We build and service gas panels and vacuum lines for chip factories, and we use a new seal each time a 1/2 in face seal fitting is closed.
We want our own throw-away gasket for that fitting, for stock and for service kits.

1. Volume: 200,000 a year, one for each closure.
2. It must fit our existing fittings. Each has two 316L glands whose rounded beads face each other on a 14.5 mm circle. The beads are 200 HV or harder and must stay fit for reuse. The gas passage is 10.2 mm in diameter.
3. The joint closes inside a 7/8-14 UNF female nut, pitch 1.814 mm. The thread's minor diameter is 20.3 to 20.7 mm. The nuts hold both glands on the thread axis.
4. It must seal at one eighth of a turn past finger tight, with ordinary spanners.
5. Working pressure: up to 241 bar at room temperature.
6. Helium leak: no more than 1×10⁻⁹ std cm³/s.
7. Lines are pumped to 10⁻⁹ mbar and baked at 200 °C.
8. Gases: nitrogen, argon, helium, hydrogen, silane and ammonia, all dry.
9. It must not narrow the gas passage.
10. It must not shed particles or carry oil into the line.
11. A gloved fitter must be able to place it without tools, and there must be no wrong way round.
12. Cost: at most 0.40 dollars each to make, before inspection and packing.

The maker is a general component firm with turning, milling, laser cutting, presswork, moulding in plastics and rubber, tumbling, plating, electropolishing and clean packing. Its furnaces do stress relief only, not full annealing of metals. Strip, bar and sheet come from ordinary stockholders and mills.

**Design reasoning**

**What the joint asks of the seal**

1. **Two loads act on it.** At 241 bar the gas pushes the glands apart over the bead circle: 24.1 MPa × π/4 × 14.5² = 4.0 kN. The nuts carry that force. The gasket carries the squeeze between the beads and the gas pressure in its bore.

2. **Travel is short.** One eighth of a turn gives 1.814 / 8 = 0.23 mm. Some of it stretches the fitting, so the seal has to form within less than that.

3. **The beads must win.** They are reused and the gasket isn't, so the gasket has to be the softer side and take the dent.

**Choosing what yields between the beads**

4. **Metal, not rubber or PTFE.** Helium permeates both polymers, which works against the leak limit, and PTFE also creeps under a steady squeeze.

5. **Annealed 316L, not copper or nickel.** Copper is soft, but ammonia attacks it if any moisture gets into the line. Nickel would seal well, but its strip costs more, and the price aim counts against it. Bare 316L suits the listed gases and expands with the 316L glands during a bake. I limit its hardness to 170 HV where the beads land, against their 200 HV or more.

6. **No plating.** A soft silver layer would help the seal form, but it adds a process and a coating that can flake into the gas. Electropolishing leaves bare steel.

**One loose ring, centred by the nut**

7. **A plain flat ring, with no retaining clip.** A clip would hold the gasket on a gland while the joint is closed, but it adds a second piece and an assembly step to an item that is thrown away. The ring simply lies in the female nut. Both faces are alike, so it can't be fitted the wrong way round.

8. **The rim reaches almost to the thread: 19.8 mm.** A narrow ring of 16 mm would use less steel, but it could slide (20.3 − 16) / 2 = 2.15 mm sideways in even the smallest nut. Its rim would then lie 5.85 mm from the axis on one side, inside the bead's 7.25 mm radius. At 19.8 mm the ring can move only 0.25 mm off centre in the smallest nut and 0.45 mm in the largest. With a tolerance of ±0.05 mm, the largest ring still has 0.45 mm of diametral play in the smallest thread.

9. **The bore is a compromise: 11.3 mm.** A bore equal to the 10.2 mm passage would project into the gas whenever the ring lay off centre. A 13 mm bore would put its edge under the dent at the worst offset. An 11.2 mm bore, with bore and rim held to ±0.1 mm, could still project 0.05 mm at one side. I therefore hold both diameters to ±0.05 mm, which asks for closer die upkeep, and make the bore 11.3 mm, which stands back 0.55 mm all round when centred. A larger one would give more margin, but it would also deepen the dead pocket between the glands, which is slow to purge.

**Keeping the dent on good metal**

10. **Thickness 0.7 mm.** If all 0.23 mm of travel went into the ring, 0.47 mm would remain under the beads. A 0.3 mm ring would be left with only 0.07 mm. A 1.0 mm ring would use 43% more steel for the same dent. I expect each bead to sink 0.05 to 0.09 mm, which is to be tested.

11. **The dent stays clear of the cut edges.** Cutting hardens a band that I take as no wider than one thickness, 0.7 mm. I expect a dent about 0.65 mm wide. At the worst offset of 0.475 mm, with bore and rim both at their worst tolerance, it lies 7.25 − 0.475 − 0.325 − 5.675 = 0.775 mm from the bore. From the rim it lies 9.875 − 7.25 − 0.475 − 0.325 = 1.825 mm. At the bore, strip of 0.75 mm would leave only 0.025 mm between dent and hardened band. Both widths are assumed, so they must be measured before release.

12. **The squeeze exceeds the gas force.** Taking the pressure needed to dent the steel as three times its 170 MPa yield strength, the force is 3 × 170 × 0.65 × π × 14.5 ≈ 15 kN. That is more than three times the 4.0 kN from the gas. It is an estimate, to be tested.

13. **The ring would hold the gas without help from the beads.** The hoop stress at the bore is 24.1 × (9.9² + 5.65²) / (9.9² − 5.65²) = 47 MPa, against 170 MPa.

14. **Smooth faces, Ra 0.25 µm at most.** A radial scratch across the bead circle is a leak path unless the dent closes it. The faces therefore carry no lettering.

15. **All four edges are rounded to 0.1 mm.** This takes off the burr, which could shed particles or hold the ring off a bead. Flat land remains from 5.75 to 9.8 mm radius.

**Getting soft, smooth rings at 200,000 a year**

16. **Blanking, not turning or laser cutting.** Turning takes a machine cycle for each ring, wastes the parting cut, and leaves faces that need further finishing. Laser cutting goes round each ring in turn and leaves a melted edge. A compound die cuts bore and rim in one stroke, so they are concentric by the tool. The 4.25 mm ring width is six times the thickness, which is comfortable for the die.

17. **The softness is bought with the strip.** The maker can't fully anneal, and stress relief wouldn't soften 316L. The strip therefore arrives bright annealed, with its final hardness and a finish already finer than Ra 0.25 µm. This also saves lapping.

18. **A small press is enough.** The cut area is π × (19.8 + 11.3) × 0.7 = 68 mm². At about 460 MPa shear strength that needs 31 kN, or about 41 kN with a 30% margin. A 10 t press covers it.

**Bought in**

- 316L strip, 22 mm wide and 0.71 +0.04/−0 mm thick, bright annealed and not temper rolled, Ra 0.1 µm and 170 HV at most, with a certificate of heat and hardness.
- Clean double bags.

**Making the ring**

1. Blank bore and rim together, both to ±0.05 mm. The strip leaves 1.1 mm beside the ring on each edge.
2. Tumble in fine plastic media, which breaks the edges without peening the faces.
3. Electropolish, taking about 5 µm off each face. The ring finishes at 0.70 to 0.74 mm.
4. Wash in hot deionised water, dry with filtered nitrogen and double bag.
5. Check both diameters, hardness, roughness and edges on finished rings from each lot.

**Fitting it in the line**

1. Inspect both beads for nicks.
2. With gloves, lay a new ring flat in the female nut, holding it by the rim.
3. Bring in the other gland and run the nuts finger tight.
4. Hold the male side and turn the female nut one eighth of a turn.
5. Leak test with helium. When the joint is next opened, throw the ring away.

**Check against the brief**

1. Volume: met for blanking; one press stroke cuts one ring, so a year's need is 200,000 strokes, or 56 hours at one a second. The maker's capacity for electropolishing and bagging is still to be worked out.
2. Fit to the beads, and bead life: the fit is met, with the whole dent on flat land at the worst offset. Bead life over repeated closures is to be tested.
3. Fit in the nut: met, with 0.45 mm of diametral play at the tightest.
4. Seal at one eighth of a turn: to be tested.
5. 241 bar: met for ring strength at 47 MPa; the seal at pressure is to be tested.
6. Helium leak: to be tested.
7. Vacuum and bake: to be tested. The ring has no polymer, plating or blind hole.
8. Gases: met by bare 316L.
9. Clear passage: met before the squeeze; to be tested after it. With bore and rim both 0.05 mm small in the largest nut, the bore's edge lies 11.25 / 2 − (20.7 − 19.75) / 2 = 5.15 mm from the axis, outside the passage's 5.1 mm. The dents also push some steel towards the bore, so this 0.05 mm of clearance must still be measured on squeezed rings. If half the steel from two 0.09 mm dents went that way, the edge would move about 2/3 × 0.65 × 0.09 / 0.7 × 7.25 / 5.625 = 0.072 mm, as the bore is a smaller circle than the dent, and the bore would have to grow or both diameters be held closer.
10. Particles and oil: to be tested on packed rings.
11. Placing by hand, either way round: met with the nut facing up. If it faces down, the loose ring can fall out. The fitter must then lay the ring on the other gland, which faces up, and lower the nut over it; this, and a level line where the ring must stand on edge in the nut, have to be tried in gloves before release, and if either fails the ring needs a retaining clip, which counts against the 0.40 dollars.
12. Cost: not costed; strip, die upkeep and each process must be priced against the 0.40 dollars before release. One piece, blanked from ready-annealed strip with no plating, lapping or later heat treatment, serves it.

**Trade-offs**

- Not accepted yet: the loose ring can fall out if the nut faces down during fitting. This stays open until the gloved trial shows whether a clip is needed.
- The cut edges stay work hardened, and the bore wall is rougher than the faces.
- Seal quality depends on the strip, so a hard or scratched coil can't be rescued later.

design.py (build123d, millimetres) builds the pieces and their assembly, and ends with product, the parts list, where each made piece names the folder of its shop programs. Its other words: bodies: what moves as one, the first standing still; order: each copy with the way it comes from, and how far; stands: false if it is held, hung or bolted down; part_of: the larger machine; yearly: how many are made in a year; spec: the ratings, loads, sizes and flows of such a product.

FILE: design.py
"""Non-retained metal gasket for a 1/2 in face seal fitting."""
from build123d import *


OUTSIDE_D = 19.8  # centres in the 7/8-14 female nut of a 1/2 in face seal fitting
BORE_D = 11.3  # clears the glands' 10.2 passage and lies inside their 14.5 bead circle
THICKNESS = 0.7  # over the two bright-rolled faces that the beads sink into
EDGE_R = 0.1  # tumbled edges; those of the back face are like the front's

CENTRE = (0, 0, OUTSIDE_D / 2)
WORKING_BAR = 241  # of the closed joint at room temperature
MAX_HV = 170  # fully annealed, so that the ring yields and the glands' harder beads keep their shape
MAX_RA = 0.25  # microns, on both sealing faces
DIAMETER_TOL = 0.05  # plus or minus, on bore and outside, so that an off-centre ring stays out of the passage


def make_gasket():
    # A flat ring that seals either way round; its back face is plain
    with BuildPart() as gasket:
        with BuildSketch():
            Circle(OUTSIDE_D / 2)
            Circle(BORE_D / 2, mode=Mode.SUBTRACT)
        extrude(amount=THICKNESS / 2, both=True)
        fillet(gasket.edges().filter_by(GeomType.CIRCLE), EDGE_R)
    return gasket.part


if __name__ == "__main__":
    gasket = make_gasket()
    assembly = Compound(children=[
        Location(CENTRE, (90, 0, 0)) * gasket,  # Gasket-1
    ])

product = {
    "name": "Face seal metal gasket, 1/2 in, non-retained",
    "yearly": 200000,
    "part_of": "1/2 in face seal fitting of a high-purity gas line",
    "stands": False,  # clamped between the beads of two glands, which are sold apart
    "pieces": {"Gasket": {"folder": "gasket", "material": "stainless steel 316L", "finish": "polished stainless steel"}},
    "bodies": {"gasket": ["Gasket-1"]},
    "order": [{"put": ["Gasket-1"]}],
    "spec": {
        "size": [OUTSIDE_D, THICKNESS, OUTSIDE_D],
        "grams": 1.2,
        "mates": [
            ["Gasket-1", "face seal 1/2 gasket", [0, -THICKNESS / 2, CENTRE[2]], [0, -1, 0]],
            ["Gasket-1", "face seal 1/2 gasket", [0, THICKNESS / 2, CENTRE[2]], [0, 1, 0]],
        ],
        "vacuum": ["Gasket-1"],
        "wetted": ["Gasket-1"],  # the bore, and both faces inside the bead circle
        "meets": ["N2", "Ar", "He", "H2", "SiH4", "NH3"],
        "mbar": 1e-9,
        "bar": WORKING_BAR,
        "bake_c": 200,
        "range_c": [-196, 537],  # the pressure rating falls with heat, to 0.76 of "bar" at the top
        # The beads also press with about 15 kN at 1/8 turn and dent the ring on purpose; only the gas load is listed
        "loads": [{"in": "Gasket-1", "bar": WORKING_BAR}],
    },
}
